**Robot vacuum cleaner with mop tank**

**Who needs it**
- Flats and houses with hard floors, where dust and hair gather daily and nobody wants to vacuum and mop by hand.
- We supply a large appliance brand whose contract is reopened every year. Bought items must therefore be common types that several makers offer.
- 60,000 a year.

**What it must do**
- Sweep, vacuum and mop in one pass; hold 450 ml of water and 260 ml of dust.
- 4,000 Pa of suction, 55 W rated power.
- Run 35 minutes at full power and travel at 0.2 m/s or more.
- Sweep at least 35 mm beyond its rim into corners.
- Let the owner adjust the wetness, and release no water while standing.
- Let the owner empty dust, refill water and clear hair without tools.

**Limits**
- Pass under furniture with 90 mm of clearance.
- Turn round in a passage 400 mm wide.
- At most 2.6 kg without water.

**Use and surroundings**
- One full run a day for three years, indoors, 5 to 40 °C, with fine dust, hair and splashes.
- Cross door strips 5 mm high.
- Notice stairs in time, and notice a 6 N push anywhere on its front half.
- IEC 60335-2-2 for the appliance and IEC 62133-2 for its battery.

**Must fit**
- The brand's charging dock: 19 V, two sprung contacts side by side, 60 mm apart and 60 mm behind the robot's front edge, left one positive. They reach surfaces 7 to 13 mm above the floor. The dock sends a 38 kHz infrared beacon.
- A charging plug of 5.5 × 2.1 mm.

## Design

I start with the weight. My budget is 2.3 kg dry, so 2.75 kg with water, or 27 N on the floor. Rolling takes about 27 × 0.05 = 1.4 N. A wet cloth pressed down with 3.2 N drags with about 1.9 N, and a roller head of 1.4 N with 0.7 N. The wheels must push 4 N steadily, and more at a door strip.

**A round body, 80 mm high**

The passage decides the outline. A square-fronted body 340 mm wide has corners 240 mm from its wheel axis and needs 480 mm to turn. A round one, with its wheels on the middle line, sweeps 343 mm. It is 340 mm long over the rubber strip.

A laser turret would see the room better, but even 15 mm of it takes an 80 mm body past 90. I steer by gyroscope and wheel encoders instead, with infrared sensors behind the bumper's dark band.

The rest of the layout follows from height. The fan lies flat: on edge, its 65 mm volute would reach from the floor pan at 12 mm to 77 mm, and the deck's underside is at 76. Water and dust cannot share the rear. That bay offers about 110 cm² by 48 mm, some 530 ml, against 710 ml wanted. So the tank slides out behind and the bin lifts out of the middle, under a lid. The battery goes in front, between the bin and the caster, to balance the water.

**Wheels that follow the floor**

A motor on the wheel's own axis would reach inboard to x = 55 mm, where the roller's gear case already ends at 83. I put it on the pivot of a swinging arm, 56.6 mm ahead of the axle, and let the gears run down the arm. The wheel can drop 23 mm.

An extension spring pulls 19 mm × 0.57 N/mm = 11 N on a 31 mm lever, which is 6 N at the wheel. While a wheel carries more than that, its arm rests on its stop and the body keeps its height.

Steady drag asks 2 N × 0.033 m = 0.07 N m of each wheel. If both wheels meet a 5 mm strip with the whole weight on them, each needs 13.5 N × 17.5 mm = 0.24 N m more. A 370 motor at 5,700 rpm through 65.5 : 1 gives 87 rpm and 0.3 m/s, with 0.2 N m rated and 0.6 peak. At that peak the last mesh carries 0.6 / 0.0176 = 34 N, and its acetal pinion sees about 34 / (6 × 0.8 × 0.25) = 28 MPa. A 688 ball bearing carries the axle near the wheel.

**Getting dust to the bin**

Two side brushes turn inward at 170 rpm, driven 30 : 1. Their 0.04 N m is 0.5 N at the tuft tips. A roller 128 mm long turns at about 1,050 rpm. Its tips need 1.4 N × 0.5 × 18.5 mm = 0.013 N m, and its drive is rated at 0.04. Two sealed 6701 bearings carry its driven end.

A fixed head would lose the floor wherever it dips, since the roller's tips only just reach it. Mine hangs on two trunnions ahead of the roller and floats 2.6 mm up and down. The price is a moving joint in the air path: a chimney that slides in a rubber wiper under the bin.

The air goes on through bin, gauze, HEPA filter, duct and fan, and leaves by slots under both sides. The chimney has about 890 mm², the bin's outlet 680 and the fan's inlet 450, so neither of the first two throttles the fan before its own inlet. What the filter and the 2 mm gap behind it take is to be tested. The fan is brushless: three years of daily runs of 35 minutes come to about 640 hours at 27,500 rpm, and so it has no brushes to wear.

**Water only when asked**

A wick would go on dripping at standstill. A diaphragm pump in a dry well of the tank feeds two nozzles over the cloth, and stops with the controller. Filled to its line, the tank's water stands about 42 mm above the nozzles' tips, so the pump's valves must hold back 4 mbar at standstill. The mop plate floats on two leaf springs of 1.6 N each and slides off without tools.

**Feeling furniture and stairs**

The bumper is guided by five posts in fan-shaped holes, so it gives 4 mm backward and 2.2 mm sideways. Two springs of 0.27 N/mm hold it forward with 2.2 N. The switches face 45 degrees outward. A blow on the nose trips both after about 3 mm, at 2 × 0.27 × 7 = 3.8 N; a blow on a flank trips its own.

Four sensors look down. The front pair sits 31 mm ahead of the trailing caster roller. Stopping from 0.3 m/s in that length takes 1.5 m/s², or 4 N of braking.

**Making 60,000 a year**

Shells, housings, bin and tank are injection moulded in ABS, with walls of 1.6 to 2.6 mm, mostly 0.6 degrees of draft, and rounded inside corners. Wheel housings, fan duct and exhaust hood sit with cups over studs of the floor, which locate them and take their screws. Gear cases are acetal; gears are acetal or PA6, and two slides in the mould form the barbs of the brush shafts. The infrared windows are PC; tyres and bumper strip are TPE. The roller's core and its TPE blades have constant sections, so they are extruded and cut to length. Gaskets are die-cut, brass pinions turned and hobbed, the caster's stem cold-headed, and the charge plates stamped from phosphor bronze.

I buy motors in 370 and 500 cans, the blower, the pump, four 18650 cells in a pack, bearings, switches and JST connectors.

**Leads and assembly**

Most leads run at 71.6 mm, under the deck's ribs, from sockets round the main board. Fences keep them off the wheel springs, and they need slack where they reach the arms and the head. The pump and the power switch have plugs that fit no other socket.

The chassis takes its small sensors and caster first, then, from above, wheel arms, cleaning head, brush drives, fan unit, tank bay roof and boards. The top is screwed on from below, and the bumper follows. Battery, roller, guard and side brushes come last, from underneath, so they also come off first. The roller's guard opens with one finger tab, and the side brushes pull off; the battery door has two screws.

**Check against the brief**

- One pass: met by the layout, with side brushes 93 mm ahead of the wheel axis, the roller 12 mm ahead and the cloth from 60 mm behind it.
- Height: met, 80 mm of 90. Turning: met, 343 mm of 400 over the rubber strip; the brush tufts reach further, but bend.
- Mass: 2.3 kg budgeted. The wider body asked for below adds up to 0.24 kg, as some 1.1 kg of shells, tank and bin grow by 22 % in area. That makes 2.54 kg, too near the limit to call it met; to be weighed.
- Water: 450 ml only to the brim. The fill line lies 10.7 mm below the tank's ceiling, which over about 95 cm² is 100 ml. In daily use it holds some 350 ml, and that misses the target. At 25 cm of width and 37 mm of water, 100 ml more takes 11 mm of length, so the body must grow in diameter; the passage leaves 57 mm for that.
- Dust: 260 ml only when filled to the cover. Just 165 ml lies below the inlet, and dust above that leans on the flap, so in daily use this target is missed too. The other 95 ml take a bin 36 mm wider, which adds 36 × 28 × 43 mm or 43 ml, and 7 mm longer, which adds the rest. With the tank's 11 mm behind it, the rim must move out 18 mm all round and take wheels, side brushes and charging plates along; the body then sweeps 379 mm and still turns in 400.
- Power: 30 W fan, 10 W wheels, 8 W roller, 4 W side brushes and about 3 W for the rest make 55 W; met.
- Suction: the blower is rated at 4,000 Pa. What reaches the mouth is to be tested, above all when the head is at an end of its float and the wiper can open on one side.
- Run time: 14.4 V × 3.5 Ah = 50 Wh, or 55 minutes at 55 W; met with a new pack. Cheaper 2.6 Ah cells of the same size hold 37 Wh and fall short below 86 % of that, while such cells commonly fade to 80 % after some 500 full charges. The 50 Wh suffice down to 64 %. Some 1,100 daily runs of 32 Wh equal 700 full charges, which at that fade leave 72 %; as such dense cells often fade faster, their wear and a run at 5 °C are to be tested.
- Speed: met, 0.3 m/s against 0.2, and about 0.25 at 12 V.
- Corners: met, about 46 mm past the rim against 35. A square corner lies 70 mm from a round body, so its tip stays unswept.
- 6 N push: the springs ask 3.8 N on the nose; with friction, and close to the bumper's ends, it is to be tested.
- Stairs, 5 mm strips, wetness, standing without drips, 5 to 40 °C, dust and splashes, three years' life and both standards: to be tested.
- Emptying, refilling and clearing hair without tools: met. Hair also winds up behind the side brushes, where a screwed hub would ask for a screwdriver, so each hub clips over two barbed prongs of its shaft. A prong gives 0.2 mm at an estimated 18 N/mm, which is 3.6 N, and the barb's slope of 45 degrees with its friction asks 1.9 times that. The hub pulls off with 2 × 3.6 × 1.9 = 14 N; the clip's grip is to be tested.
- Dock: met. The plates are 60 mm apart, 59.7 mm behind the front edge and 9.6 mm above the floor, within 7 to 13; the left one is wired to plus, and the charger takes 19 V; two receivers look ahead for the beacon. The charging plug has its jack.
- Yearly talks: the motors, cells, bearings and connectors are common types; not costed, and mould cavities and cycle times for 60,000 a year are still to be worked out. The blower's fixing points follow no standard, so a second maker for it is still to be found. Until then this need is missed, and the fan duct and exhaust hood must be shaped to take either blower. The pump's three stubs follow no standard either: it too needs a second maker, and its well must take both makes.

Three more weak spots stay open. The roller sits 10.5 mm left of the middle, because its drive takes the right end; a pick-up test must show that the right brush throws dust far enough in. The head is too light to bend its scraper, so the scraper's edge stays 0.8 mm above the unbent roller tips. If dust slips under it, it needs a thinner lip that reaches the floor. With the mop on and the tank nearly empty, I estimate that the wheel springs may lift the body by up to 0.5 mm; the wheel loads must be weighed, and softer springs chosen if it lifts.

**Short of water and dust room**

The model that follows has neither the wider body nor a fan duct and exhaust hood for either blower yet, nor a well for either pump. These hold up its release, since moulds depend on them; the body may gain 300 g at most.

design.py (build123d, millimetres) builds the pieces and their assembly, and ends with product, the parts list, where each made piece names the folder of its shop programs. Its other words: bodies: what moves as one, the first standing still; joins: how the copies of a body hold; joints: a tree, each at 0 in the pose drawn; after: joints that move first; holds_by: the pair that keeps a setting, or hand, or load; lifted: off the floor for this move; stops: copies that meet at the end of a range; couples: gears, screws, belts and cables; followers: pushed along until they touch; rolls: how it runs on the floor; springs: their two ends; cables: drawn only; order: each copy with the way it comes from, and how far; show: about six seconds of the product at work; comes_out: pulls right out; along: threaded on before the wire is fixed; bends: pressed aside as the other moves; limbs: a latch, tab or flap that bends as part of its piece; yearly: how many are made in a year; spec: the ratings, loads, sizes and flows of such a product; turn: leaves its place by turning; drives: what moves each axis; tools: tool points with their payload. Part 1 of 4:

FILE: design.py
"""Robot vacuum cleaner with a mop tank. z is up, y is forward, x is the robot's right."""

from math import acos, atan2, cos, degrees, hypot, pi, radians, sin, sqrt, tan

from build123d import *


def polar(r, angle, centre=(0, 0)):
    return (centre[0] + r * cos(radians(angle)), centre[1] + r * sin(radians(angle)))


def both(*points):
    """Places on the right side, then their mirror images."""
    return [*points, *((-x, *rest) for x, *rest in points)]


# ---- Mouldings and their screws
DRAFT, WALL, THIN = 0.6, 2.0, 1.6
LEAN = tan(radians(DRAFT))
SHUT_LEAN = 3  # degrees at which a mould's halves shut on each other, in notches and windows
WALL_R, THIN_R, RIB_R = WALL / 2, THIN / 2, 0.5  # inside corners of walls, and roots of ribs and bosses
PILOT, CLEAR, BOSS = 2.3, 3.3, 6.2  # for 2.9 thread-forming screws
SMALL_PILOT, SMALL_CLEAR, SMALL_BOSS = 1.7, 2.6, 4.6  # for 2.2 thread-forming screws
STUD_TOP, SOCKET_TOP, SOCKET_D = 20, 21.8, 9.6  # modules sit with sockets over studs of the floor

# ---- Skin
HEIGHT, DECK, BODY_R, RIM_R, RING_R, TOP_R = 80, 78, 168.3, 167.8, 160, 153
SEAM_Z, LEDGE, SIDE_WALL = 68, 22, 2.6
BELLY, PAN_R, STEP_R, FRONT_R, FRONT_TOP = 10, 139, 145, 162, 33  # underside
RAMP_AT, RAMP_FOOT, RAMP_TOP = (0, -30), 155, 175  # a cone of 31 degrees under the nose, which rides over sills
FLOOR, LEDGE_TOP, CEILING = BELLY + WALL, LEDGE + WALL, DECK - WALL
BODY_END, BUMPER_END = ((154, 3.5), (175, -10.5)), ((150, 10.5), (175, 0.5))  # the slanted gap between body and bumper
SEAM_Y, GAP = 55, 0.4
DISC_D, DISC_Y = 78, 80.5
PILL_L, PILL_W, PILL_Y, KEY_PITCH, KEY_TRAVEL = 36.5, 19.5, 89.5, 18, 0.3
OVAL_L, OVAL_H, OVAL_Z, OVAL_ANGLE, OVAL_SEAT = 26, 12.5, 46.5, -33, 166.7
TOWERS, TOWER_TOP = both((144, -48), (66, 76), (30, 136)), 62
PANEL_SCREWS, DISC_SCREWS, CUP_Z = both((104.5, 62), (135, 62), (48, 136)), both((27, DISC_Y)), 71

# ---- Lid
HINGE_X, HINGE_Y, HINGE_Z, HINGE_W, HINGE_PIN, NECK_R, LID_OPEN = 120, 70, 75.2, 12, 3, 16.5, 100
CATCH = (0, -140)
SCOOP_Y, SCOOP_W, SCOOP_R, SCOOP_Z = -152, 12.4, 24, 75.5  # lens-shaped finger hollow in the ring, which runs on under the lid's edge

# ---- Bumper
BUMPER_Y, BUMPER_TRAVEL, BUMPER_SHIFT, BUMPER_YAW = 2, 4, 2.2, 0.5
BAND_LOW, BAND_HIGH, BAND_R, SKIRT_LOW, SKIRT_R, SKIRT_IN = 35, 71, 168, 20, 168.3, 166.2
STRIP_LOW, STRIP_HIGH, STRIP_T, STRIP_END = 20.5, 27.5, 1.4, 19
FLANGE_R, FLANGE_T, GUIDE_D = 147.5, 1.8, 8
GUIDES = [polar(156, a) for a in (13, 55, 90, 125, 167)]
GUIDE_PLAY = [(0, 0), (BUMPER_SHIFT, 1.6), (BUMPER_SHIFT, 2.6), (0, BUMPER_TRAVEL), (-BUMPER_SHIFT, 2.6), (-BUMPER_SHIFT, 1.6)]  # where a post can go in its hole; the V centres the bumper
BUFFER_X, BUFFER_Z, BUFFER_SEAT, BUFFER_END, BUFFER_D = 50, 27.4, 139, 159, 6  # return springs
BUMP_AT, BUMP_FACING = polar(160.5, 30), 45  # each switch feels the nose and its own flank
SWITCH_L, SWITCH_W, SWITCH_H, SWITCH_HOLES, LEVER_PIVOT, LEVER_REACH = 12.8, 6.5, 5.8, both((3.25, -4.8)), -4.5, 3.8  # D2F microswitch; it trips at a reach of 2

# ---- Gears: (teeth, module, profile shift)
SHIFT, BACKLASH = 0.3, 0.08
PINION = (10, 0.5, SHIFT)
FIRST_WHEEL, FIRST_PINION = (50, 0.5, -SHIFT), (14, 0.6, SHIFT)
SECOND_WHEEL, SECOND_PINION = (50, 0.6, -SHIFT), (12, 0.8, SHIFT)
AXLE_WHEEL = (44, 0.8, -SHIFT)
BRUSH_WHEEL, BRUSH_PINION, BRUSH_OUTPUT = (60, 0.5, -SHIFT), (10, 0.6, SHIFT), (50, 0.6, -SHIFT)
IDLER, ROLLER_OUTPUT = (36, 0.6, -SHIFT), (26, 0.6, SHIFT)


def shafts(*meshes):
    """How far each shaft of a straight train lies from the motor's."""
    steps = [(a[0] + b[0]) * a[1] / 2 for a, b in meshes]
    return [round(sum(steps[:k + 1]), 2) for k in range(len(steps))]


WHEEL_MESHES = [(PINION, FIRST_WHEEL), (FIRST_PINION, SECOND_WHEEL), (SECOND_PINION, AXLE_WHEEL)]  # 65.5 : 1
BRUSH_MESHES = [(PINION, BRUSH_WHEEL), (BRUSH_PINION, BRUSH_OUTPUT)]  # 30 : 1
ROLLER_MESHES = [(PINION, FIRST_WHEEL), (FIRST_PINION, IDLER), (IDLER, ROLLER_OUTPUT)]  # 9.3 : 1
WHEEL_SHAFTS, BRUSH_SHAFTS, ROLLER_SHAFTS = shafts(*WHEEL_MESHES), shafts(*BRUSH_MESHES), shafts(*ROLLER_MESHES)
ARM, BRUSH_SPAN, ROLLER_SPAN = WHEEL_SHAFTS[-1], BRUSH_SHAFTS[-1], ROLLER_SHAFTS[-1]
CASE_DRAFT, LAP = 1.2, 1.05
GEAR_GATE, SCAR = 2.4, 0.5  # radius of the gates on the hubs, and the room left for a gate's scar
CASE_SPLIT, CASE_IN, CASE_H, GEAR_PIN, PIN_BORE = 11, 15, 17, 2, 2.15  # heights over the motor's face
GEAR_LOW, GEAR_HIGH, LEVEL_A, LEVEL_B = 2.2, 14.8, (3, 7), (9.8, 14.2)
MOTOR_D, MOTOR_L, FLAT_MOTOR_D, FLAT_MOTOR_L, MOTOR_BOSS, MOTOR_SHAFT = 24.4, 31, 32, 20, 6.4, 2  # 370 and 500 cans
MOTOR_SCREWS, PINION_Z, PINION_W, PINION_BORE = [(0, 8.5), (0, -8.5)], 2.6, 5, MOTOR_SHAFT

# ---- Wheel modules
WHEEL_R, WHEEL_W, WHEEL_Z, RIM_D, ARM_X, DROP = 33, 18, 19, 58, 92, 24
NOSE_R, TAIL_R, COLLAR_R, TRUNNION_R = 15, 20.6, 14.5, 4
ARM_SCREWS = [(20.4, 15), (20.4, -15), (ARM + 22.6, 0)]
BEARING_Z, AXLE_HEX, AXLE_END, TREADS = 15.3, 6.6, 29, 20
LEVER_W, LEVER_T, LEVER_ARM, ANCHOR_Y = 8, 3, 31, -22
LEVER_EYE, LEVER_EYE_D, ANCHOR_SLOT, ANCHOR_SLOT_W, SPRING_WIRE = 1, 3, ANCHOR_Y - 2.8, 1.6, 0.9
SPRING_REAR, SPRING_FRONT = ANCHOR_SLOT + (ANCHOR_SLOT_W - SPRING_WIRE) / 2, ARM - LEVER_EYE - (LEVER_EYE_D - SPRING_WIRE) / 2  # the spring's hooks lie in the anchor's slot and the lever's eye
ARM_ROOF, DOME_X, DOME_R, DOME_FRONT = WHEEL_R + TAIL_R, 131, 35.5, 38.7
HOUSING_IN, HOUSING_OUT, HOUSING_FRONT = ARM_X - 0.7, ARM_X + CASE_H + 0.7, ARM + NOSE_R + 1
SPRING_X = ARM_X + CASE_SPLIT - LEVER_T / 2
FENCE_X, FENCE_TOP, CROSSING_Y = SPRING_X - 6, 70.6, 20  # it keeps the leads off the spring
HOUSING_STUDS = [(HOUSING_IN - 5.4, -18), (100, HOUSING_FRONT + 5.4), (119, -DOME_R - 5.4)]
STRIKER_R, STRIKER_D, STRIKER_L = 27.5, 3, 5.5  # a pin on the lever, which presses the switch in the last 3 mm of the drop
DROP_SWITCH = Pos(SPRING_X - 10.6, ARM - STRIKER_R * sin(radians(DROP)) - STRIKER_D / 2 - 0.7, ARM_ROOF + WALL)

# ---- Side brushes
BRUSH_AT, BRUSH_R, BRUSH_ANGLES, BRUSH_CLOCK = (107, 93), 76, (96, 76), 4
BRUSH_TRAIN, BRUSH_CASE_R, BRUSH_FACE = -20, 18.1, 41.5
BRUSH_EARS = [(18, 21.1), (18, -21.1), (-21.5, 0)]
BRUSH_SCREWS = [(2, 19.6), (2, -19.6)]
BRUSH_SHAFT, BRUSH_HEX, BRUSH_END, HUB_D, HUB_LOW, HUB_HIGH, TUFT_Z, TUFT_D, TUFT_ROOT, HUB_ARM = 7, 5, 34, 20, 3.3, 9.3, 6.3, 3, 12, 21
HUB_WEB, CLIP_D, CLIP_HOLE, CLIP_BARB, CLIP_END, CLIP_SLOT = 1.2, 3.8, 4.1, 4.5, 37, 1  # the hub's web clips over two prongs of the shaft

# ---- Cleaning head
ROLLER_Y, ROLLER_R, ROLLER_LEFT, ROLLER_RIGHT, ROLLER_TILT = 12, 18.5, -76.5, 55.5, 56
TUNNEL_R, TUNNEL_LEFT, TUNNEL_RIGHT, HEAD_FOOT = 20.5, -84, 66, 8.8
HEAD_REAR, HEAD_FRONT = ROLLER_Y - TUNNEL_R - WALL - 0.3, ROLLER_Y + TUNNEL_R + WALL + 0.3
HEAD_PIVOT, HEAD_FLOAT, HEAD_PIN, HEAD_ARM_X = (50, 28), 4, 5, 33  # the roller floats 2.6 up and down
HEAD_LIFT = (HEAD_PIVOT[0] - ROLLER_Y) * sin(radians(HEAD_FLOAT))
SADDLE_X, SADDLE_W, SADDLE_TOP, HEAD_SCREWS = HEAD_ARM_X - 3.3, 9, HEAD_PIVOT[1] + HEAD_PIN / 2 + 0.2, both((24.5, HEAD_PIVOT[0]))
CORE_D, CORE_HEX, CAP_T, BLADES, ROLLER_CLOCK = 22, 9, 2, 3, 34
TIP_R, SCRAPER_LOW, SKID_LOW = ROLLER_R, 0.8, 1
SQUARE, SQUARE_R, SQUARE_FLARE, SQUARE_BAND, SQUARE_TIP, ROLLER_SWING = 9, 1.5, 14, (61.1, 58.1), 56.1, 12  # the drive bears on a band, so that the roller swings down and off
ROLLER_NOSE, ROLLER_TAIL, ROLLER_PILOT = 16.6, 11.9, 16.6
ROLLER_BORE, ROLLER_RACE, ROLLER_RACE_W, ROLLER_SEAT = 12, 18, 4, 1.4  # two 6701 bearings
ROLLER_SCREWS, ROLLER_MOUNTS = [(12, -17.4), (46, 14.2)], [(31.6, 18), (31.6, -18)]
CHIMNEY_X, CHIMNEY_REAR, CHIMNEY_FRONT, CHIMNEY_TOP = 32, -4, 10, 51
GUARD_LOW, MOUTH, LIP_LOW = HEAD_FOOT - WALL, 17.5, 4.4
TONGUES, TONGUE_W, TONGUE_Z, TONGUE = (-55, 40), 8, 11, 1.6
BEAM_Y, BEAM_W, BEAM_L, HOOK_W, HOOK_Z, BARB = HEAD_FRONT + 1.3, 2.6, 70, 12, 11.3, 1

# ---- Bin and air path
BIN_X, SNOUT_X, BIN_REAR, BIN_STEP, BIN_FRONT, BIN_STEP_Z, BIN_TOP, COVER_Z = 79.5, 50, -46, -13.6, 21, 46, 69.7, 71
BIN_SPRUE, COLLAR_GAP, COLLAR_TOP = (12, -22), 5.3, 57.1
HANDLE_X, HANDLE_Y, HANDLE_Z, HANDLE_REACH = 38, -22, 75, 34  # its pins lie over the empty bin's centre of mass
LUG_X, LUG_T, LUG_TOP, COVER_PIVOT, KNUCKLE_D, COVER_OPEN = HANDLE_X + 4.3, 3, 77, (BIN_REAR - 2.25, BIN_TOP), 4.2, 180
STRAP_X, STRAP_Y, STRAP_T, BIN_CATCH_Z, STRAP_OPEN = 8, BIN_FRONT + 0.3, 1.4, 56, 7
PORT_X, PORT_LOW, PORT_HIGH, GASKET_W, THIN_GASKET_T, GASKET_T, THICK_GASKET_T = 34, 25.5, 35.5, 4, 2, 3, 4  # soft foam, squeezed by about a third
FILTER_X, FILTER_T, FILTER_H, FILTER_LOW, MESH_T, GAUZE_T = 40, 9, 42, 22, 2, 0.2
FAN_AT, FAN_EARS, FAN_INLET, VOLUTE_AT, VOLUTE_D, VOLUTE_H = (0, -88), [(30, -112), (-30, -112), (34, -59)], 26, (1, -85.5), 65, 17
DUCT_X, DUCT_FRONT, DUCT_REAR, DUCT_FOOT, DUCT_TOP, FAN_Z = 42, -47.4, -120, FLOOR + 1.3, 39.8, 42.5
DUCT_STUDS = both((DUCT_X + 3.4, -80))
OUTLET_REAR, OUTLET_FRONT, OUTLET_END = -73, -53, -56
HOOD, HOOD_FOOT = (-108, -52, -77.5, -50), 18
HOOD_STUDS = [(-90, HOOD[3] + 3.4), (HOOD[0] - 3.4, -64)]
VENT_ANGLES, VENT_IN, VENT_OUT, VENT_W = [-23 - 1.8 * k for k in range(6)], 141, 161, 2.6

# ---- Tank
BAY_X, BAY_FRONT, BAY_TOP = 128.4, -89, 66
NOSE_X, NOSE_REAR, NOSE_CORNER, LIP = 47, -124.5, 19, 5.5  # the fan's bulge into the bay
TANK_GAP, TANK_LOW, WELD_Z, TANK_TOP, TANK_RIM, TANK_FOOT_R = 0.6, 21, 26, 63.8, 65.6, 150
TANK_RIBS = [58 + 12 * k for k in range(5)]
LEAD_W, LEAD_H = 2.2, 1.6  # the tank's lead-in over the lip
DIRECTOR_W, DIRECTOR_H, FLASH = 0.6, 0.4, 0.53  # the ridge at which the ultrasonic weld starts, and the bead into which it melts
FULL_Z, FULL_ANGLES, TANK_LUGS = 51.5, (-49, -43), (6, -6)
LATCH_W, LATCH_LOW, LATCH_TRAVEL, POCKET_W, POCKET_LOW = 40, 38, 4, 45, 33.5
LATCH_BACK, POCKET_BACK, LATCH_SPRING_Y, RAIL_W = -156, -147, -150.5, 2.9
PUMP_WELL, PUMP_Z, PUMP_PORTS = (-68, -32, -147.5, -132.5), 49, [(-63, -143.5), (-63, -136.5), (-56.5, -140)]
FILLER, FILLER_D, STUB_D, STUB_L, SEAL_CORD, SEAL_GAP, SEAL_DEPTH = (78, -118), 16, 3, 8, 1.5, 1.2, 2
CONTACT, CONTACT_PITCH, PAD_W, LEAF_T, LEAF_TIP, LEAF_ROOT, LEAF_TAIL = (-44, -140), 7, 4.5, 0.3, -2.5, 10, 11.5  # the pump's contacts
CONTACTS = [(CONTACT[0] + side * CONTACT_PITCH / 2, CONTACT[1]) for side in (-1, 1)]
NOZZLES, NOZZLE_D, HOSE_Z = both((64, -110)), 4.4, 27.6
CLOTH_T, MOP_Z, MOP_R, MOP_FRONT, MOP_RISE, MOP_DROP = 3, 4, 139, -60, 1.5, 1.4
RUNNER_X, RUNNER_REAR, RUNNER_FRONT, RUNNER_T, RUNNER_W = 76, -105.5, -95.2, 2.4, 9.2  # T-runners of the mop plate
RUNNER_LOW = FLOOR + THIN + MOP_DROP
MOP_LEAF_X, MOP_LEAF_W, MOP_LEAF_T, MOP_LEAF_ROOT, MOP_LEAF_CREST, DETENT = 58.5, 5, 0.3, -120, -99, 0.5
MOP_PEGS, PEG_D, STAKE_D, STAKE_H = (-2.6, -6.2), 1.6, 3, 0.8
ROOF_SCREWS, BAY_CORNER = both((62, -84.3), (121, -84.3)), (132.8, -97)

# ---- Caster, battery, boards and sensors
CASTER, CASTER_TRAIL, CASTER_R, CASTER_W, FORK_D, FORK_LOW, FORK_TOP, CUP_TOP, STEM_D, STEM_TOP = (0, 125), 5.5, 9, 11, 30, 17, 22, 26, 4, 36
PACK_L, PACK_W, PACK_Y, BAY_ROOF, DOOR_SCREWS = 70, 37, 81, 50.4, both((45, 81))
PACK_SOCKET, NICHE_X, NICHE_ROOF = (0, 56.5), 17, 30
PLATES, PLATE_L, PLATE_W, PLATE_T, PLATE_TAB = both((30, 112)), 16, 12, 0.4, 3.5
CLIFF_L, CLIFF_W, CLIFF_H, CLIFF_ANGLE = 16, 8, 7, 77.5  # the front pair sees a stair 31 ahead of the caster
CLIFFS = [(side * x, y, z, side * turn) for side in (1, -1) for x, y, z, turn in ((*polar(154, CLIFF_ANGLE), LEDGE_TOP, CLIFF_ANGLE - 90), (119, 51, FLOOR, 90))]
HOMING_X, HOMING_Y, HOMING_SEAT = 17.3, 151, OVAL_Z - 2.8  # two receivers look ahead for the dock, each behind a shade
ROCKER, JACK = (153.5, -24), (-154, -26)  # under the ledge; the jack takes an angled plug
BOARD_Z, BOARD_T, BOARD_X, BOARD_REAR, BOARD_FRONT = 56, 1.6, 56, 54, 129
BOARD_HOLES, BOARD_NOTCH = both((44, 59), (46, 123)), (7, 69)
SHIELD_X, SHIELD_REAR, SHIELD_FRONT, SHIELD_TOP = 46, 71, 118, 67
KEYS = [(0, PILL_Y + KEY_PITCH / 2), (0, PILL_Y - KEY_PITCH / 2)]
KEY_TILT = round(degrees(KEY_TRAVEL / KEY_PITCH), 2)
EYE_HEAD, EYE_LEAD = 2.5, -4.5
EYE_ANGLES, EYE_R, EYE_Z, EYE_L, EYE_W, EYE_T, EYE_HOLE = (22, 62, 90, 118, 158), 152, 42, 14, 24, 1.2, (-1.5, 8)
SOCKETS = {  # JST sockets on the main board: poles, pitch, place of the middle, turn. The pump's and the rocker's plugs fit no other socket
    "right wheel": (6, 2.5, (52, 73), 90), "right brush": (2, 2, (52, 87), 90), "right floor": (6, 2, (52, 101), 90),
    "left wheel": (6, 2.5, (-52, 73), 90), "left brush": (2, 2, (-52, 87), 90), "left floor": (6, 2, (-52, 101), 90),
    "right eyes": (6, 2, (32, 124.5), 0), "left eyes": (6, 2, (-32, 124.5), 0), "front eye": (6, 2, (17, 124.5), 0),
    "battery": (5, 2.5, (-16.5, 59), 0), "fan": (4, 2.5, (-32, 59), 0), "pump": (3, 2, (-29, 67), 0),
    "switch": (2, 1.5, (12.5, 59), 0), "charge": (2, 2.5, (22.5, 59), 0), "roller": (2, 2, (32, 59), 0),
}

# ---- Frames of the gear trains: the motor's face at the origin, x along the train, z along the shafts
RIGHT_ARM = Plane((ARM_X, ARM, WHEEL_R), (0, -1, 0), (1, 0, 0)).location
LEFT_ARM = Plane((-ARM_X, ARM, WHEEL_R), (0, -1, 0), (-1, 0, 0)).location
BRUSH_MOTORS = both(polar(-BRUSH_SPAN, BRUSH_TRAIN, BRUSH_AT))
RIGHT_BRUSH, LEFT_BRUSH = (Plane((*at, BRUSH_FACE), (*polar(1, a), 0), (0, 0, -1)).location for at, a in zip(BRUSH_MOTORS, (BRUSH_TRAIN, 180 - BRUSH_TRAIN)))
ROLLER_DRIVE = Plane((TUNNEL_RIGHT, *polar(ROLLER_SPAN, ROLLER_TILT, (ROLLER_Y, ROLLER_R))), (0, *polar(-1, ROLLER_TILT)), (1, 0, 0)).location
ROLLER = ROLLER_DRIVE * Pos(ROLLER_SPAN, 0, -TUNNEL_RIGHT) * Rot(0, 0, ROLLER_CLOCK)
ARMS, BRUSH_DRIVES = (RIGHT_ARM, LEFT_ARM), (RIGHT_BRUSH, LEFT_BRUSH)
OVALS = [Plane((*at, OVAL_Z), (0, 1, 0), (side, 0, 0)) for at, side in zip(both(polar(OVAL_SEAT, OVAL_ANGLE)), (1, -1))]  # they go in along x
RECEIVERS = [seat.location * Rot(0, OVAL_ANGLE, 0) * Pos(0, 0, -0.03) * Rot(180, 0, 0) for seat in OVALS]
HOMERS = [Pos(x, HOMING_Y, OVAL_Z) * Rot(90, 0, 0) for x in (HOMING_X, -HOMING_X)]
EYES = [Pos(*polar(EYE_R, a), EYE_Z) * Rot(0, 0, a) for a in EYE_ANGLES]
BUMP_SWITCHES = [Pos(*BUMP_AT, LEDGE_TOP) * Rot(0, 0, BUMP_FACING - 90), Pos(-BUMP_AT[0], BUMP_AT[1], LEDGE_TOP + SWITCH_H) * Rot(0, 0, 90 - BUMP_FACING) * Rot(0, 180, 0)]
DROP_SWITCHES = [DROP_SWITCH, Pos(-2 * DROP_SWITCH.position.X, 0, SWITCH_H) * DROP_SWITCH * Rot(0, 180, 0)]
ACROSS, ALONG = Plane.YZ, Plane.XZ  # sketches in (y, z) that grow toward +x, and in (x, z) that grow toward -y
SUB, KEEP = Mode.SUBTRACT, Mode.INTERSECT


def point(frame, x=0, y=0, z=0):
    return tuple(round(v, 3) for v in (frame * Pos(x, y, z)).position)


BRUSH_POSTS = [point(frame, *ear)[:2] for frame in BRUSH_DRIVES for ear in BRUSH_EARS]


# ---- Sketches
def rect(x0, x1, y0, y1, r=0):
    return poly((x0, y0, r), (x1, y0, r), (x1, y1, r), (x0, y1, r))


def disc(d, *centres):
    with BuildSketch() as sketch:
        with Locations(*centres or [(0, 0)]):
            Circle(d / 2)
    return sketch.sketch


def ring(inner, outer, *centres):
    return disc(outer, *centres) - disc(inner, *centres)


def poly(*corners):
    """A polygon; a third number rounds that corner."""
    points = [c[:2] for c in corners]
    if sum(a[0] * b[1] - a[1] * b[0] for a, b in zip(points, points[1:] + points[:1])) < 0:
        points.reverse()
    with BuildSketch() as sketch:
        Polygon(*points, align=None)
        for x, y, r in (c for c in corners if len(c) == 3 and c[2]):
            fillet(sketch.vertices().sort_by_distance((x, y, 0))[0], r)
    return sketch.sketch


def mirrored(*corners):
    """A polygon from the corners of its right half."""
    return poly(*corners, *((-x, *rest) for x, *rest in reversed(corners)))


def slot(a, b, width):
    with BuildSketch() as sketch:
        with Locations(((a[0] + b[0]) / 2, (a[1] + b[1]) / 2)):
            SlotCenterToCenter(hypot(b[0] - a[0], b[1] - a[1]), width, rotation=degrees(atan2(b[1] - a[1], b[0] - a[0])))
    return sketch.sketch


def hexagon(flats, centre=(0, 0)):
    return poly(*(polar(flats / sqrt(3), 60 * k, centre) for k in range(6)))


def square(flats):
    return rect(-flats / 2, flats / 2, -flats / 2, flats / 2, SQUARE_R)


def hull(r0, length, r1):
    """Two circles on the x axis and their tangents."""
    a = degrees(acos((r0 - r1) / length))
    with BuildSketch() as sketch:
        with BuildLine():
            ThreePointArc(polar(r0, a), (-r0, 0), polar(r0, -a))
            Line(polar(r0, -a), polar(r1, -a, (length, 0)))
            ThreePointArc(polar(r1, -a, (length, 0)), (length + r1, 0), polar(r1, a, (length, 0)))
            Line(polar(r1, a, (length, 0)), polar(r0, a))
        make_face()
    return sketch.sketch


def tip_radius(gear):
    teeth, module, shift = gear
    return module * (teeth / 2 + shift + (0.9 if teeth < 15 else 1))


def toothed(gear):
    """Involute teeth of 20 degrees. Pinions have a gap on the x axis, wheels a tooth, so that a straight train is in mesh."""
    teeth, module, shift = gear
    pitch = module * teeth / 2
    base, root, tip = pitch * cos(radians(20)), pitch - module * (1.25 - shift), tip_radius(gear)
    involute = lambda r: tan(acos(base / r)) - acos(base / r)
    half = lambda r: degrees((module * (pi / 2 + 2 * shift * tan(radians(20))) - BACKLASH) / (2 * pitch) + involute(pitch) - involute(max(r, base)))
    low = base if base > root + 0.05 else root
    steps = ([root] if low > root else []) + [low, (low + tip) / 2, tip]
    edges = []
    for k in range(teeth):
        middle = (k + (0.5 if shift > 0 else 0)) * 360 / teeth
        rising, falling = ([polar(r, middle + side * half(r)) for r in steps] for side in (-1, 1))
        for flank in (rising, falling):
            edges += [Edge.make_three_point_arc(*flank[-3:])] + [Edge.make_line(*flank[:2])] * (low > root)
        edges += [Edge.make_line(rising[-1], falling[-1]), Edge.make_line(falling[0], polar(root, middle + 360 / teeth - half(root)))]
    return Sketch([Face(Wire(edges))])


def union(*sketches):
    return sketches[0] + list(sketches[1:]) if sketches[1:] else sketches[0]


def paired(sketch):
    """A sketch on the right side, and its mirror image."""
    return sketch + sketch.mirror(Plane.YZ)


# ---- Features
def prism(sketch, start, end, draft=DRAFT, plane=Plane.XY, r=0):
    """The sketch, extruded from one height to another; it narrows on the way by the draft. r rounds the edges of its far end."""
    way, solids = Vector(0, 0, 1 if end > start else -1), []
    for face in sketch.faces():
        solid = Solid.extrude(Pos(0, 0, start) * face, way * abs(end - start))
        if draft:
            sides = [f for f in solid.faces() if abs(f.normal_at().Z) < 0.5]
            solid = solid.draft(sides, Plane((0, 0, start), z_dir=way), draft)
        if r:
            solid = solid.fillet(r, solid.faces().sort_by(Axis((0, 0, 0), way))[-1].edges())
        solids.append(plane * solid)
    return solids


def pad(sketch, start, end, draft=DRAFT, plane=Plane.XY, mode=Mode.ADD, r=0):
    add(prism(sketch, start, end, draft, plane, r), mode=mode)


def pocket(sketch, mouth, bottom, draft=DRAFT, plane=Plane.XY, r=0):
    pad(sketch, mouth, bottom, draft, plane, SUB, r)


def window(sketch, start, end, plane=Plane.XY):
    pad(sketch, start, end, 0, plane, SUB)


def inside_corners(part, z=None):
    """The edges at which two faces meet in a sharp inside corner: all but the bottoms of small holes, or those that lie level at the height z."""
    sides, corners = {}, []
    for face in part.faces():
        for edge in face.edges():
            if z is None or all(abs((edge @ u).Z - z) < 1e-4 for u in (0, 0.4, 1)):
                sides.setdefault(edge, []).append((edge, face.normal_at(edge @ 0.5)))
    for (edge, a), (_, b) in (pair for pair in sides.values() if len(pair) == 2):
        if a.get_angle(b) > 50 and a.cross(b).dot(edge % 0.5) < 0 and not (edge.is_closed and edge.length < 14):
            corners.append(edge)
    return corners


def fin(x0, x1, profile, start, end):
    """A wall across x with a profile in (y, z); it thins from one height to the other by the draft."""
    return (prism(rect(x0, x1, -200, 200), start, end)[0] & prism(profile, -200, 200, 0, ACROSS)[0]).solid()


def spun(corners, centre=(0, 0)):
    """A section in (r, z), revolved about an upright axis. The seam lies at the rear."""
    return Pos(*centre) * Rot(0, 0, -90) * Solid.revolve(Plane.XZ * poly(*corners).face(), 360, Axis.Z)


def turned(corners, *centres, mode=Mode.ADD):
    add([spun(corners, centre) for centre in centres or [(0, 0)]], mode=mode)


def pilots(centres, d, mouth, bottom):
    """Blind holes for thread-forming screws, with a lead-in. The size holds 3 mm in."""
    way, top = 1 if bottom > mouth else -1, d / 2 + 3 * LEAN
    turned([(0, mouth), (top + 0.3, mouth), (top, mouth + 0.3 * way), (top - 1.1 * LEAN * abs(bottom - mouth), bottom), (0, bottom)], *centres, mode=SUB)


def posts(centres, foot, top, d, pilot, depth):
    """Tall screw bosses, cored from below."""
    pad(disc(d + 2 * LEAN * (top - foot), *centres), foot, top)
    pilots(centres, pilot, top, top - depth)
    pocket(disc(d - 2.6 + 2 * LEAN * (top - foot), *centres), foot - 1, top - depth - 1.2)


def sockets(centres, foot=FLOOR):
    """Cups that locate a module on the studs of the floor, and take its screws."""
    pad(disc(SOCKET_D, *centres), foot, SOCKET_TOP)
    pocket(disc(BOSS + 0.3, *centres), foot, STUD_TOP)
    pocket(disc(BOSS + 1.1, *centres), foot, foot + 0.5, 45)
    window(disc(CLEAR, *centres), STUD_TOP, SOCKET_TOP)


def nose_ramp(lift=0):
    """All that lies under the ramp, or under a cone so much higher."""
    foot, top = RAMP_FOOT - 0.3 * lift, RAMP_TOP - 0.3 * lift
    return spun([(0, -30), (0, BELLY + lift), (foot, BELLY + lift), (top, LEDGE + lift), (240, LEDGE + lift), (240, -30)], RAMP_AT)


def behind(line):
    """All that lies behind a slanted end line and its mirror image."""
    return mirrored(line[0], line[1], (line[1][0], -175))


def ahead(line, reach=178):
    return mirrored(line[0], line[1], (line[1][0], reach))


def bay(grow=0, rear=-178):
    """The tank's bay in plan, with the bulge of the fan."""
    x, y, nose = BAY_X + grow, BAY_FRONT + grow, NOSE_X - grow
    return mirrored((nose, NOSE_REAR + grow, NOSE_CORNER - grow), (nose, y, max(5 + grow, 1.5)), (x, y, max(5 + grow, 1.5)), (x, rear))


def pill(grow=0):
    reach = (PILL_L - PILL_W) / 2
    return slot((0, PILL_Y - reach), (0, PILL_Y + reach), PILL_W + 2 * grow)


def oval(grow=0):
    """The side window's outline, seen along x."""
    squeeze, r = cos(radians(OVAL_ANGLE)), OVAL_H / 2 + grow
    reach = squeeze * (OVAL_L - OVAL_H) / 2
    with BuildSketch() as sketch:
        Rectangle(2 * reach, 2 * r)
        with Locations((reach, 0), (-reach, 0)):
            Ellipse(squeeze * r, r)
    return sketch.sketch


def drum(r):
    """A cylinder about the robot's axis, in the frame of a side window."""
    x, y = polar(OVAL_SEAT, OVAL_ANGLE)
    return Solid.make_cylinder(r, 60, Plane((-y, -30, -x), z_dir=(0, 1, 0)))


def oval_rooms(reach):
    """The seat of a side window, and the hole behind it."""
    seat = oval(0.15) + rect(-1.5, 1.5, 0, OVAL_H / 2 + 0.1 + SCAR, 0.3)  # with a nick for the scar of the window's gate
    return [(prism(seat, -12, reach, 0)[0] - drum(OVAL_SEAT - 0.08)).solid(), (prism(oval(-WALL), -12, reach, 0)[0] - drum(OVAL_SEAT - 1.6)).solid()]


def at_cliffs(grow, seat=LEDGE_TOP, r=1):
    """The outlines of the cliff sensors that sit at that height."""
    x, y = CLIFF_L / 2 + grow, CLIFF_W / 2 + grow
    return union(*(Pos(*at) * Rot(0, 0, turn) * rect(-x, x, -y, y, r) for *at, z, turn in CLIFFS if z == seat))


def at_bump_switches(sketch):
    return paired(Pos(*BUMP_AT) * Rot(0, 0, BUMP_FACING - 90) * sketch)


def switch_pegs(frames):
    return [point(frame, *hole)[:2] for frame in frames for hole in SWITCH_HOLES]


def pack_bay(grow=0):
    x, y = PACK_L / 2 + 1 + grow, PACK_W / 2 + 1 + grow
    return rect(-x, x, PACK_Y - y, PACK_Y + y, 2 + grow)


def niche(grow=0):
    """Room for the pack's plug, and for a finger at each end of it."""
    return rect(-NICHE_X - grow, NICHE_X + grow, PACK_SOCKET[1] - 5 - grow, PACK_Y, 2 + grow)


def socket_size(poles, pitch):
    """Half length, half width and height of a JST ZH, PH or XH socket."""
    return ((poles - 1) * pitch / 2 + pitch - 0.05, 1.25 * pitch - 0.25, 2 * pitch + 2)


def pack_socket(grow):
    x, y, _ = socket_size(5, 2.5)
    return Pos(*PACK_SOCKET) * rect(-x - grow, x + grow, -y - grow, y + grow)


def door_wings(grow=0):
    return slot(*DOOR_SCREWS, 12 + 2 * grow)


def buffer_tongues(y0, y1, grow=0):
    return union(*(rect(x - 2.1 - grow, x + 2.1 + grow, y0, y1) for x in (BUFFER_X, -BUFFER_X)))


# The rim in section, from the flat ring over the cove to the shoulder
RIM_OUTSIDE = [(TOP_R + GAP + 0.3, HEIGHT), (RING_R, HEIGHT, 1.8), (RING_R + 1, 73, 5), (RIM_R - 0.1, 72, 1.5)]
RIM_INSIDE = [(RIM_R - 1.9, 70.2), (RING_R - 0.8, 71.2, 6), (RING_R - 1.8, DECK)]


# ---- Body
def make_chassis():
    rear, front = behind(BODY_END), ahead(BODY_END)
    wheel_studs = both(*HOUSING_STUDS)
    studs = wheel_studs + DUCT_STUDS + HOOD_STUDS
    eye_screws, eye_pegs = ([point(eye, EYE_HOLE[0], side * EYE_HOLE[1])[:2] for eye in EYES] for side in (1, -1))
    with BuildPart() as chassis:
        # floor pan, ledge and walls
        pad(disc(2 * FRONT_R) + (disc(2 * BODY_R) & rear), BELLY, LEDGE_TOP, 0)
        add(spun([(0, FLOOR), (PAN_R - 1.2, FLOOR), (STEP_R - 1.2, LEDGE_TOP), (0, LEDGE_TOP)]) - nose_ramp(WALL), mode=SUB)
        fillet(inside_corners(chassis.part, FLOOR), WALL_R)
        wall_ends = (rear - Pos(0, -3.2) * rear) & ring(2 * FRONT_R - 7, 2 * BODY_R)
        pad((ring(2 * (BODY_R - SIDE_WALL), 2 * BODY_R) & rear) + wall_ends, LEDGE_TOP, SEAM_Z)
        openings = at_bump_switches(rect(-10, 12, -9, 7))
        pad((ring(2 * FRONT_R - 3.4, 2 * FRONT_R) & Pos(0, -1.5) * front) - openings - buffer_tongues(BUFFER_SEAT, 170, 3), LEDGE_TOP, FRONT_TOP)
        fillet([edge for edge in inside_corners(chassis.part) if edge.center().Y < -3], WALL_R)
        fillet([edge for edge in inside_corners(chassis.part) if edge.center().Y > -2 and hypot(edge.center().X, edge.center().Y) < FRONT_R - 1.2], RIB_R)
        # tank bay, with a lip of the floor on which the tank slides
        pad(bay(2.8) & disc(2 * BODY_R - 3), BELLY + 1, BAY_TOP)
        pad((rect(-140, 140, -110, BAY_CORNER[1]) - rect(-BAY_X - 1, BAY_X + 1, -120, 0)) & disc(2 * BODY_R - 3), LEDGE_TOP, BAY_TOP, 0)  # with the next, it rounds the wedge between bay and side wall
        pocket(disc(4.7, *both(BAY_CORNER)), SEAM_Z, LEDGE_TOP)
        posts(ROOF_SCREWS, BELLY + 0.5, BAY_TOP, BOSS, PILOT, 9)
        fillet([edge for edge in inside_corners(chassis.part) if NOSE_REAR < edge.center().Y < -60 and abs(edge.center().X) < BAY_X - 3], THIN_R)
        pocket(bay(LEAN * (SEAM_Z + 1 - FLOOR), -190), SEAM_Z + 1, FLOOR, r=THIN_R)
        window(bay(-LIP) + (bay(-0.3) - rect(-88, 88, -135, 0)), BELLY - 1, FLOOR + THIN_R)
        pocket(bay(1 - LIP), FLOOR, FLOOR - 0.7, 55)
        # battery bay and caster cup, open downward
        pad(pack_bay(WALL), FLOOR, BAY_ROOF + WALL, r=WALL_R + WALL)
        pad(niche(WALL), FLOOR, NICHE_ROOF + WALL, r=WALL)
        pad(door_wings(WALL), FLOOR, FLOOR + 4.4, r=WALL_R)
        pad(disc(BOSS, *DOOR_SCREWS), FLOOR + 4, FLOOR + 12)
        fillet([edge for edge in inside_corners(chassis.part) if hypot(edge.center().X, edge.center().Y - PACK_Y) < PACK_L], THIN_R)
        pad(disc(FORK_D + 7, CASTER), BELLY + 1, CUP_TOP + WALL, r=WALL_R + WALL)
        fillet(inside_corners(chassis.part, FLOOR), THIN_R)
        pad(disc(STEM_D + 4.4, CASTER), CUP_TOP, STEM_TOP)
        # towers and posts
        pad(disc(10.8, *TOWERS), BELLY + 1, TOWER_TOP)
        pad(disc(BOSS, *studs), BELLY + 1, STUD_TOP)
        pad(disc(BOSS, *GUIDES), LEDGE + 1, FRONT_TOP - 1)
        posts(BOARD_HOLES, BELLY + 0.5, BOARD_Z, BOSS, PILOT, 8)
        posts(BRUSH_POSTS, BELLY + 0.5, BRUSH_FACE - CASE_SPLIT - WALL, BOSS - 0.4, PILOT, 7)
        posts(eye_screws, LEDGE + 0.5, EYE_Z, SMALL_BOSS, SMALL_PILOT, 6.5)
        pad(disc(3.6, *eye_pegs), LEDGE_TOP, EYE_Z)
        pad(disc(1.9, *eye_pegs), EYE_Z, EYE_Z + 2, 0)
        pad(disc(BRUSH_SHAFT + 8, *both(BRUSH_AT)), BELLY + 1, LEDGE_TOP + 0.5)
        fillet([edge for edge in inside_corners(chassis.part) if edge.is_closed], RIB_R)
        # saddles of the wheel arms
        for x0, radius, width in ((HOUSING_IN - WALL, COLLAR_R, 24), (HOUSING_OUT, TRUNNION_R, 7)):
            saddles = union(*(rect(x - WALL / 2, x + WALL / 2, ARM - width / 2, ARM + width / 2) for x, _ in both((x0 + WALL / 2, 0))))
            cradle = prism(disc(2 * radius + 0.3, (ARM, WHEEL_R)), -120, 120, 0, ACROSS)
            add([saddle - cradle for saddle in prism(saddles, FLOOR, WHEEL_R - radius / 2)])
        # saddles of the floating head, and the curb that holds the bin against the outlet gasket
        y, z = HEAD_PIVOT
        pad(paired(rect(SADDLE_X, SADDLE_X + 3, y - SADDLE_W / 2 - 0.2, y + SADDLE_W / 2 + 0.2)), FLOOR, SADDLE_TOP)
        for side in (1, -1):
            window(slot((y, z), (y, z + HEAD_PIN), HEAD_PIN + 0.3), side * SADDLE_X, side * HEAD_ARM_X, ACROSS)
        posts(HEAD_SCREWS, BELLY + 0.5, SADDLE_TOP, BOSS, PILOT, 8.5)
        curb = BIN_STEP - (BIN_TOP - FLOOR - 3) * LEAN + 0.05
        pad(poly((curb - 1, FLOOR - 1), (curb - 1, FLOOR), (curb, FLOOR, THIN_R), (curb, FLOOR + 3), (curb + 0.7, FLOOR + 4.5), (HEAD_REAR - 1.75, FLOOR + 4.5), (HEAD_REAR - 1.7, FLOOR), (HEAD_REAR - 1.7, FLOOR - 1)), -60, 60, 0, ACROSS)
        # shades and seats of the homing receivers
        x, back = HOMING_X - 3, HOMING_Y - 4.8 - 0.2
        pad(paired(poly((x - 1.8, back - 1.8), (x + 6.5, back - 1.8), (x + 6.5, back), (x + 0.15, back), (x + 0.15, HOMING_Y + 7), (x - 1.8, HOMING_Y + 7))), LEDGE_TOP, OVAL_Z + 3.5)
        pad(paired(rect(x + 3.2, x + 5, back - 1, HOMING_Y)), LEDGE_TOP, HOMING_SEAT)
        # seats of the bumper's springs and switches, and of the cliff sensors
        pad(buffer_tongues(BUFFER_SEAT - WALL, BUFFER_SEAT, 3), LEDGE - 2, FRONT_TOP - 1)
        window(buffer_tongues(BUFFER_SEAT, BUFFER_SEAT + 4.6, 0.5) + buffer_tongues(BUFFER_END - BUMPER_TRAVEL - 0.8, 170, 3), LEDGE - 3, LEDGE_TOP)
        pad(buffer_tongues(BUFFER_SEAT - 1, BUFFER_SEAT + 4), BUFFER_Z - 0.8, BUFFER_Z + 0.8, 0)
        pad(disc(1.9, *switch_pegs(BUMP_SWITCHES)), LEDGE_TOP, LEDGE_TOP + 5, 0)
        for seat in (FLOOR, LEDGE_TOP):
            pad(at_cliffs(1.3, seat), seat - 1, seat + 3)
            window(at_cliffs(0.1, seat, 0), seat, seat + 6)
            window(at_cliffs(-1.2, seat), seat - 3, seat)
        # the underside
        turned([(PAN_R - 1.5, BELLY - 3), (STEP_R, LEDGE, WALL_R), (BODY_R - 0.8, LEDGE), (BODY_R + 0.1, LEDGE + 0.9), (180, LEDGE + 0.9), (180, BELLY - 3)], mode=SUB)
        add(nose_ramp(), mode=SUB)
        pocket(pack_bay(), BELLY, BAY_ROOF, r=WALL_R)
        pocket(niche(), BELLY, NICHE_ROOF, r=WALL_R)
        pad(pack_socket(1.4), NICHE_ROOF, NICHE_ROOF - 4)
        window(pack_socket(0.1), NICHE_ROOF - 4, NICHE_ROOF)
        window(Pos(*PACK_SOCKET) * rect(-6, 6, -2.9, 2.9), NICHE_ROOF, NICHE_ROOF + WALL)  # the lead's plug passes end first
        pocket(door_wings(), BELLY, FLOOR + 2.4)
        pocket(disc(FORK_D + 3, CASTER), BELLY, CUP_TOP, r=WALL_R)
        pocket(disc(7.6, *TOWERS), BELLY, TOWER_TOP - WALL)
        pocket(disc(BRUSH_SHAFT + 4.5, *both(BRUSH_AT)), LEDGE_TOP + 1, BELLY - 1)
        pilots(studs, PILOT, STUD_TOP, BELLY + 1.4)
        pilots(GUIDES, PILOT, LEDGE, FRONT_TOP - 2.2)
        pilots(DOOR_SCREWS, PILOT, FLOOR + 2.4, FLOOR + 10.8)
        window(disc(CLEAR, *TOWERS), TOWER_TOP - WALL, TOWER_TOP)
        window(disc(STEM_D + 0.15, CASTER), CUP_TOP, STEM_TOP)
        pocket(disc(7, BIN_SPRUE), FLOOR, FLOOR - SCAR, 30)  # for the scar under the bin
        # openings for the wheels, the head, the charge plates and the exhaust
        wheel_hole = poly((HOUSING_IN, -27.3, 1), (HOUSING_OUT, -27.3), (HOUSING_OUT, -33, 2), (DOME_X - 0.5, -31, 2), (DOME_X - 0.5, DOME_FRONT - 0.1, 4), (HOUSING_OUT - 0.3, DOME_FRONT - 0.1), (HOUSING_OUT - 0.3, 52), (HOUSING_IN + 0.3, 52))
        rear, front, right = HEAD_REAR - 1.7, HEAD_FRONT + 1.7, TUNNEL_RIGHT + CASE_H + 1
        holes = [paired(wheel_hole), rect(TUNNEL_LEFT - 0.8, right, rear, front, 1) + rect(TUNNEL_RIGHT - 8, right, 0, front + 4, 1) + rect(-HOOK_W / 2 - 1, HOOK_W / 2 + 1, 0, front + 4.5, 1)]
        holes += [rect(x - PLATE_W / 2 - 0.2, x + PLATE_W / 2 + 0.2, *sorted((y + side * (PLATE_L / 2 - 1.4), y + side * (PLATE_L / 2 + 0.1)))) for x, y in PLATES for side in (1, -1)]
        window(Sketch([f for hole in holes for f in hole.faces()]), BELLY - 1, FLOOR)
        window(paired(union(*(slot(polar(VENT_IN, a), polar(VENT_OUT, a), VENT_W) for a in VENT_ANGLES))), BELLY - 1, LEDGE_TOP)
        window(Pos(*ROCKER) * rect(-6.4, 6.4, -9.55, 9.55) + disc(8.2, JACK), LEDGE - 1, LEDGE_TOP)
        add([seat * room for seat in OVALS for room in oval_rooms(12)], mode=SUB)
    return chassis.part


def bin_plan(inset=0):
    """The trough behind the roller, and the snout over it."""
    x, snout, step, r = BIN_X - inset, SNOUT_X - inset, BIN_STEP - inset, max(5 - inset, 0.5)
    return mirrored((x, BIN_REAR + inset, r), (x, step, r), (snout, step, 5 + inset), (snout, BIN_FRONT - inset, r))


def well(grow=0):
    """It guides the bin, and has bays for the hinges and the catch of its cover."""
    hinges, catch = LUG_X + LUG_T + grow, STRAP_X + grow
    return Pos(0, -0.5) * bin_plan(-grow) + rect(-hinges, hinges, COVER_PIVOT[0] - 2 - grow, BIN_STEP, 1 + grow) + rect(-catch, catch, 0, BIN_FRONT + 4.6 + grow, 1 + grow)


def hinge_slots(grow, y0, y1):
    return union(*(rect(x - HINGE_W / 2 - grow, x + HINGE_W / 2 + grow, y0, y1) for x in (HINGE_X, -HINGE_X)))


def scoop(grow=0):
    front, rear = (disc(2 * (SCOOP_R + grow), (0, SCOOP_Y + way * (SCOOP_R - SCOOP_W / 2))) for way in (1, -1))
    return front & rear

def make_top_cover():
    front, cups = ahead(BODY_END), PANEL_SCREWS + DISC_SCREWS
    with BuildPart() as cover:
        turned([(0, DECK), (TOP_R + GAP, DECK), (TOP_R + GAP, HEIGHT - 0.3), *RIM_OUTSIDE, (RIM_R, SEAM_Z), (RIM_R - 1.9, SEAM_Z), *RIM_INSIDE, (TOP_R + 2.4, DECK), (TOP_R + 2.4, CEILING), (0, CEILING)])
        # the rim ends at the bumper; the deck runs on under the bumper's cap
        pocket(front - disc(2 * TOP_R + 4), HEIGHT + 1, SEAM_Z - 1)
        window(front - disc(2 * TOP_R - 1), DECK - 0.4, HEIGHT + 1)
        # lips that centre the cover in the side walls
        pad(ring(2 * RIM_R - 6.8, 2 * RIM_R - 3.6) & rect(-175, 175, -93, -14), SEAM_Z + 3, SEAM_Z - 2.5)
        # bin well, ribs and bosses
        pad(well(0.8 + WALL), CEILING, BIN_STEP_Z + 1)
        fillet([edge for edge in inside_corners(cover.part) if hypot(edge.center().X, edge.center().Y) < 100 and edge.length < 100], THIN_R)
        ribs = [rect(x - 0.6, x + 0.6, -120, BIN_REAR) for x in (72, -72)] + [rect(-118, 118, y - 0.6, y + 0.6) for y in (-62, -92)] + [rect(-58, 58, 33, 34.2)]
        pad(union(*ribs), CEILING, CEILING - 2.5)
        pad(disc(BOSS + 0.4, *TOWERS), CEILING, TOWER_TOP)
        pad(disc(SMALL_BOSS + 3.8, *cups), CEILING, CUP_Z - THIN)
        pad(disc(12.4, CATCH), CEILING, 72.2)
        pad(scoop(0.6), DECK, SCOOP_Z - THIN, 20)
        pad(hinge_slots(3.2, HINGE_Y - 4, HINGE_Y + 4), CEILING, HINGE_Z - 3.6)
        pocket(well(0.8), DECK, BIN_STEP_Z)
        pocket(rect(TUNNEL_RIGHT - 1, TUNNEL_RIGHT + CASE_H + 1, 34.5, 49, 2), CEILING, CEILING + 0.6, 30)  # the roller's gear case rises into it
        pilots(TOWERS, PILOT, TOWER_TOP, CEILING - 0.5)
        pocket(disc(SMALL_BOSS + 0.5, *cups), DECK, CUP_Z)
        window(disc(SMALL_CLEAR, *cups), CUP_Z - THIN, CUP_Z)
        window(disc(9.4, CATCH), DECK, 75.5)
        window(disc(6.1, CATCH), 75.5, 73.5)
        window(pill(2), CEILING, DECK)
        # slots and cradles of the lid's hinges
        pocket(hinge_slots(0.3, HINGE_Y - 36, HINGE_Y + 7), DECK, HINGE_Z - 4)
        for x in (HINGE_X, -HINGE_X):
            window(slot((HINGE_Y, HINGE_Z), (HINGE_Y, HEIGHT + 4), HINGE_PIN + 0.2), x - HINGE_W / 2 - 2.2, x + HINGE_W / 2 + 2.2, ACROSS)
        # finger hollow under the lid's edge
        pocket(scoop(), HEIGHT, SCOOP_Z, 28)
    return cover.part


def panel_bosses(centres):
    pad(disc(SMALL_BOSS, *centres), DECK, CUP_Z)
    pilots(centres, SMALL_PILOT, CUP_Z, DECK - 0.3)


def make_front_panel():
    with BuildPart() as panel:
        pad((disc(2 * TOP_R) & rect(-160, 160, SEAM_Y + GAP / 2, 160)) - disc(DISC_D + GAP, (0, DISC_Y)), DECK, HEIGHT, 0)
        chamfer(panel.faces().sort_by(Axis.Z)[-1].edges(), 0.3)
        panel_bosses(PANEL_SCREWS)
        pocket(rect(-2.5, 2.5, DISC_Y, DISC_Y + DISC_D / 2 + 0.8, 0.5), DECK, DECK + 1.3, 0)  # room for the scar of the disc's gate
        # these close the cradles of the lid's hinges
        pad(hinge_slots(2, HINGE_Y - 1.3, HINGE_Y + 1.3) - hinge_slots(0.4, 0, 100), DECK, HINGE_Z + HINGE_PIN / 2 + 0.1, 0)
    return panel.part


def make_control_disc():
    with BuildPart() as plate:
        pad(disc(DISC_D, (0, DISC_Y)) - pill(0.25), DECK, HEIGHT, 0)
        chamfer(plate.faces().sort_by(Axis.Z)[-1].edges(), 0.3)
        panel_bosses(DISC_SCREWS)
    return plate.part


def make_pill_key():
    """It lies on the stems of two key switches and rocks on either, so that each end works its own. The lamps shine through."""
    low = BOARD_Z + BOARD_T + 5
    with BuildPart() as key:
        pad(pill(1.4), CEILING, DECK - 0.2, 0)  # keeps it in, clear of the disc
        pad(pill(), DECK - 0.2, HEIGHT, 0)
        fillet(key.faces().sort_by(Axis.Z)[-1].edges(), 0.5)
        window(pill(-1.4), CEILING, HEIGHT - THIN)
        pad(disc(6.8, *KEYS), HEIGHT - THIN, low)
        pocket(disc(2.6, *KEYS), low, HEIGHT - THIN)
        pocket(disc(4.2, *KEYS), low, low + 2)  # loose cups; the stems bear on the step
    return key.part


def make_lid():
    with BuildPart() as lid:
        pad((disc(2 * TOP_R) & rect(-160, 160, -160, SEAM_Y - GAP / 2)) - disc(DISC_D + 2 * GAP, (0, DISC_Y)) - disc(160, (0, -TOP_R - 78.5)), DECK, HEIGHT, 0)
        chamfer(lid.faces().sort_by(Axis.Z)[-1].edges(), 0.3)
        window(poly((SEAM_Y - 1.4, DECK), (SEAM_Y, DECK), (SEAM_Y, DECK + 1.4)), -160, 160, ACROSS)
        # ring for the catch's magnet, and pegs that locate the hinges
        pad(ring(6.1, 8.6, CATCH), DECK, CEILING - 0.2, 0)
        pad(disc(1.8, *both((HINGE_X, HINGE_Y - 31), (HINGE_X, HINGE_Y - 24))), DECK, DECK - 1.5, 0)
    return lid.part


def make_lid_hinge():
    """A goose neck about its pin, drawn in (y, z).."""
    rise, sweep = DECK - HINGE_Z, 180 + LID_OPEN
    with BuildPart() as hinge:
        neck = ring(2 * NECK_R, 2 * NECK_R + 9) & poly((0, 0), (0, rise), (-30, rise), (-30, -30), polar(32, sweep))
        arm = Rot(0, 0, sweep) * (disc(2 * rise) + rect(0, NECK_R + 2, -rise, 1.7))
        tab = rect(-34, -NECK_R - 1, rise - 3.4, rise) - [rect(u - 1, u + 1, rise - THIN, rise) for u in (-31, -24)]
        for side in (1, -1):
            pad(neck + arm + tab, 0, side * HINGE_W / 2)
            pad(disc(HINGE_PIN), 0, side * (HINGE_W / 2 + 2), 0)
    return hinge.part


def make_oval_window():
    with BuildPart() as pane:
        pad(oval(), -12, 12, 0)
        add(drum(OVAL_SEAT), mode=SUB)
        pad(rect(-3, 3, 2.85, 4.05) + rect(-3, 3, -4.05, -2.85), 2.6, -5)  # they hold the dock receiver
        add(drum(BODY_R - 0.1), mode=KEEP)
    return pane.part


# ---- Bumper
BUMPER = (0, BUMPER_Y)


def make_bumper_cap():
    inner = BAND_R - 2.15
    with BuildPart() as cap:
        outside = [(TOP_R - 2, HEIGHT), *RIM_OUTSIDE[1:3], (RIM_R - 0.1, 72.4, 1.5), (RIM_R - 0.1, BAND_HIGH)]
        turned([*outside, (inner, BAND_HIGH), (inner - 0.05, BAND_HIGH - 3), (inner - 1.4, BAND_HIGH - 3), (inner - 1.5, 70.6), *RIM_INSIDE[1:], (TOP_R - 2, DECK)], BUMPER)
        window(disc(2 * (TOP_R + BUMPER_SHIFT + 0.3), BUMPER), DECK - 1, HEIGHT + 1)
        pad(ahead(BUMPER_END), BAND_HIGH - 4, HEIGHT + 1, mode=KEEP)
    return cap.part


def make_bumper_window():
    """Dark to the eye, clear to infrared. Its lip laps the skirt."""
    with BuildPart() as band:
        lip = [(SKIRT_IN - 1, BAND_LOW), (SKIRT_IN - 0.95, BAND_LOW - 2.7), (SKIRT_IN + 0.1, BAND_LOW - 2.7), (SKIRT_IN + 0.15, BAND_LOW)]
        turned([(BAND_R, BAND_LOW), (BAND_R - 0.4, BAND_HIGH), (BAND_R - 2.1, BAND_HIGH), (BAND_R - 2.5, BAND_LOW + 2), *lip], BUMPER)
        pad(Pos(0, -0.3) * ahead(BUMPER_END), BAND_LOW - 3, BAND_HIGH, mode=KEEP)
    return band.part


def make_bumper_skirt():
    with BuildPart() as skirt:
        turned([(FLANGE_R, SKIRT_LOW), (SKIRT_R - 0.15, SKIRT_LOW, 0.5), (SKIRT_R, STRIP_HIGH), (SKIRT_R + 0.5, STRIP_HIGH + 0.5), (SKIRT_R + 0.4, BAND_LOW - 0.8), (BAND_R, BAND_LOW), (SKIRT_IN + 0.2, BAND_LOW), (SKIRT_IN, SKIRT_LOW + FLANGE_T, THIN_R), (FLANGE_R, SKIRT_LOW + FLANGE_T)], BUMPER)
        pad(Pos(0, -0.5) * ahead(BUMPER_END), SKIRT_LOW, BAND_LOW + 4, mode=KEEP)
        # holes for the retainer's posts, in which the bumper gives way backward and sideways, and notches for the cliff sensors
        hole = offset(poly(*GUIDE_PLAY), GUIDE_D / 2 + 0.2, mode=Mode.PRIVATE)
        notches = paired(Rot(0, 0, CLIFF_ANGLE - 90) * rect(-CLIFF_L / 2 - 1.5, CLIFF_L / 2 + 1.5, FLANGE_R - 3, FRONT_R - 1, 2))
        window(union(*(Pos(*at) * hole for at in GUIDES)) + notches, SKIRT_LOW, SKIRT_LOW + FLANGE_T)
        # spring seats and strikers
        pad(buffer_tongues(BUFFER_END, 170, 1.5) & disc(2 * SKIRT_IN + 1.6, BUMPER), SKIRT_LOW + 1, FRONT_TOP - 1)
        window(buffer_tongues(BUFFER_END - 3.6, BUFFER_END, 0.5), SKIRT_LOW, SKIRT_LOW + FLANGE_T)
        pad(buffer_tongues(BUFFER_END - 3, BUFFER_END + 0.5), BUFFER_Z - 0.8, BUFFER_Z + 0.8, 0)
        strikers = at_bump_switches(rect(3.6, 9, LEVER_REACH + 0.3, LEVER_REACH + 6))
        pad(strikers & disc(2 * SKIRT_IN + 1.6, BUMPER), SKIRT_LOW + 1, FRONT_TOP - 1)
    return skirt.part


def make_bumper_strip():
    with BuildPart() as strip:
        turned([(SKIRT_R - 0.14, STRIP_LOW), (SKIRT_R + STRIP_T, STRIP_LOW + 0.4, 0.5), (SKIRT_R + STRIP_T - 0.1, STRIP_HIGH - 0.6, 0.6), (SKIRT_R, STRIP_HIGH)], BUMPER)
        pad(rect(-175, 175, STRIP_END, 178), STRIP_LOW, STRIP_HIGH, mode=KEEP)
    return strip.part


RETAINER_TOP = SKIRT_LOW - 0.2


def make_bumper_retainer():
    with BuildPart() as retainer:
        pad(ring(2 * STEP_R + 5, 2 * FRONT_R + 1) & rect(-175, 175, 22, 178), RETAINER_TOP - THIN, RETAINER_TOP, 0)
        pad(disc(GUIDE_D, *GUIDES), RETAINER_TOP, LEDGE, 0)
        window(disc(5.9, *GUIDES), RETAINER_TOP - THIN, LEDGE - 1.8)
        window(disc(CLEAR, *GUIDES), LEDGE - 1.8, LEDGE)
        window(at_cliffs(-0.3), RETAINER_TOP - THIN, RETAINER_TOP)
    return retainer.part


def make_pinion():
    """Pressed on the knurl of the motor's shaft."""
    with BuildPart() as pinion:
        pad(toothed(PINION), 0, PINION_W, 0)
        turned([(0, 0), (PINION_BORE / 2 + 0.3, 0), (PINION_BORE / 2, 0.3), (PINION_BORE / 2, PINION_W), (0, PINION_W)], mode=SUB)
    return pinion.part


def wheel_teeth(gear, low, high, hub):
    """A toothed rim on a thin web."""
    pad(toothed(gear), low, high, 0)
    recess = ring(hub, 2 * tip_radius(gear) - 4.5 * gear[1] - 3.6)
    pocket(recess, low, (low + high) / 2 - 1, 3)
    pocket(recess, high, (low + high) / 2 + 1, 3)


def compound_gear(wheel, pinion, wheel_level, pinion_level):
    neck = 2 * tip_radius(pinion) - 4.5 * pinion[1]
    with BuildPart() as gear:
        wheel_teeth(wheel, *wheel_level, 2 * tip_radius(pinion) + 0.6)
        pad(toothed(pinion), *pinion_level, 0)
        middle = sum(wheel_level) / 2
        pad(disc(6.6), middle, GEAR_LOW if wheel_level == LEVEL_A else GEAR_HIGH, 0)
        pad(disc(neck - 0.2), GEAR_LOW, GEAR_HIGH, 0)
        waist, r = LEVEL_A[1] if wheel_level == LEVEL_A else LEVEL_B[0], GEAR_PIN / 2 + 0.05
        turned([(0, GEAR_LOW), (r + 0.013 * (waist - GEAR_LOW), GEAR_LOW), (r, waist), (r + 0.013 * (GEAR_HIGH - waist), GEAR_HIGH), (0, GEAR_HIGH)], mode=SUB)
    return gear.part


def make_first_gear():
    return compound_gear(FIRST_WHEEL, FIRST_PINION, LEVEL_A, (LEVEL_A[1], LEVEL_B[1] + 0.3))


def make_second_gear():
    return compound_gear(SECOND_WHEEL, SECOND_PINION, LEVEL_B, (GEAR_LOW + 0.3, LEVEL_B[0]))


def make_brush_gear():
    return compound_gear(BRUSH_WHEEL, BRUSH_PINION, LEVEL_A, (LEVEL_A[1], LEVEL_B[1] + 0.3))
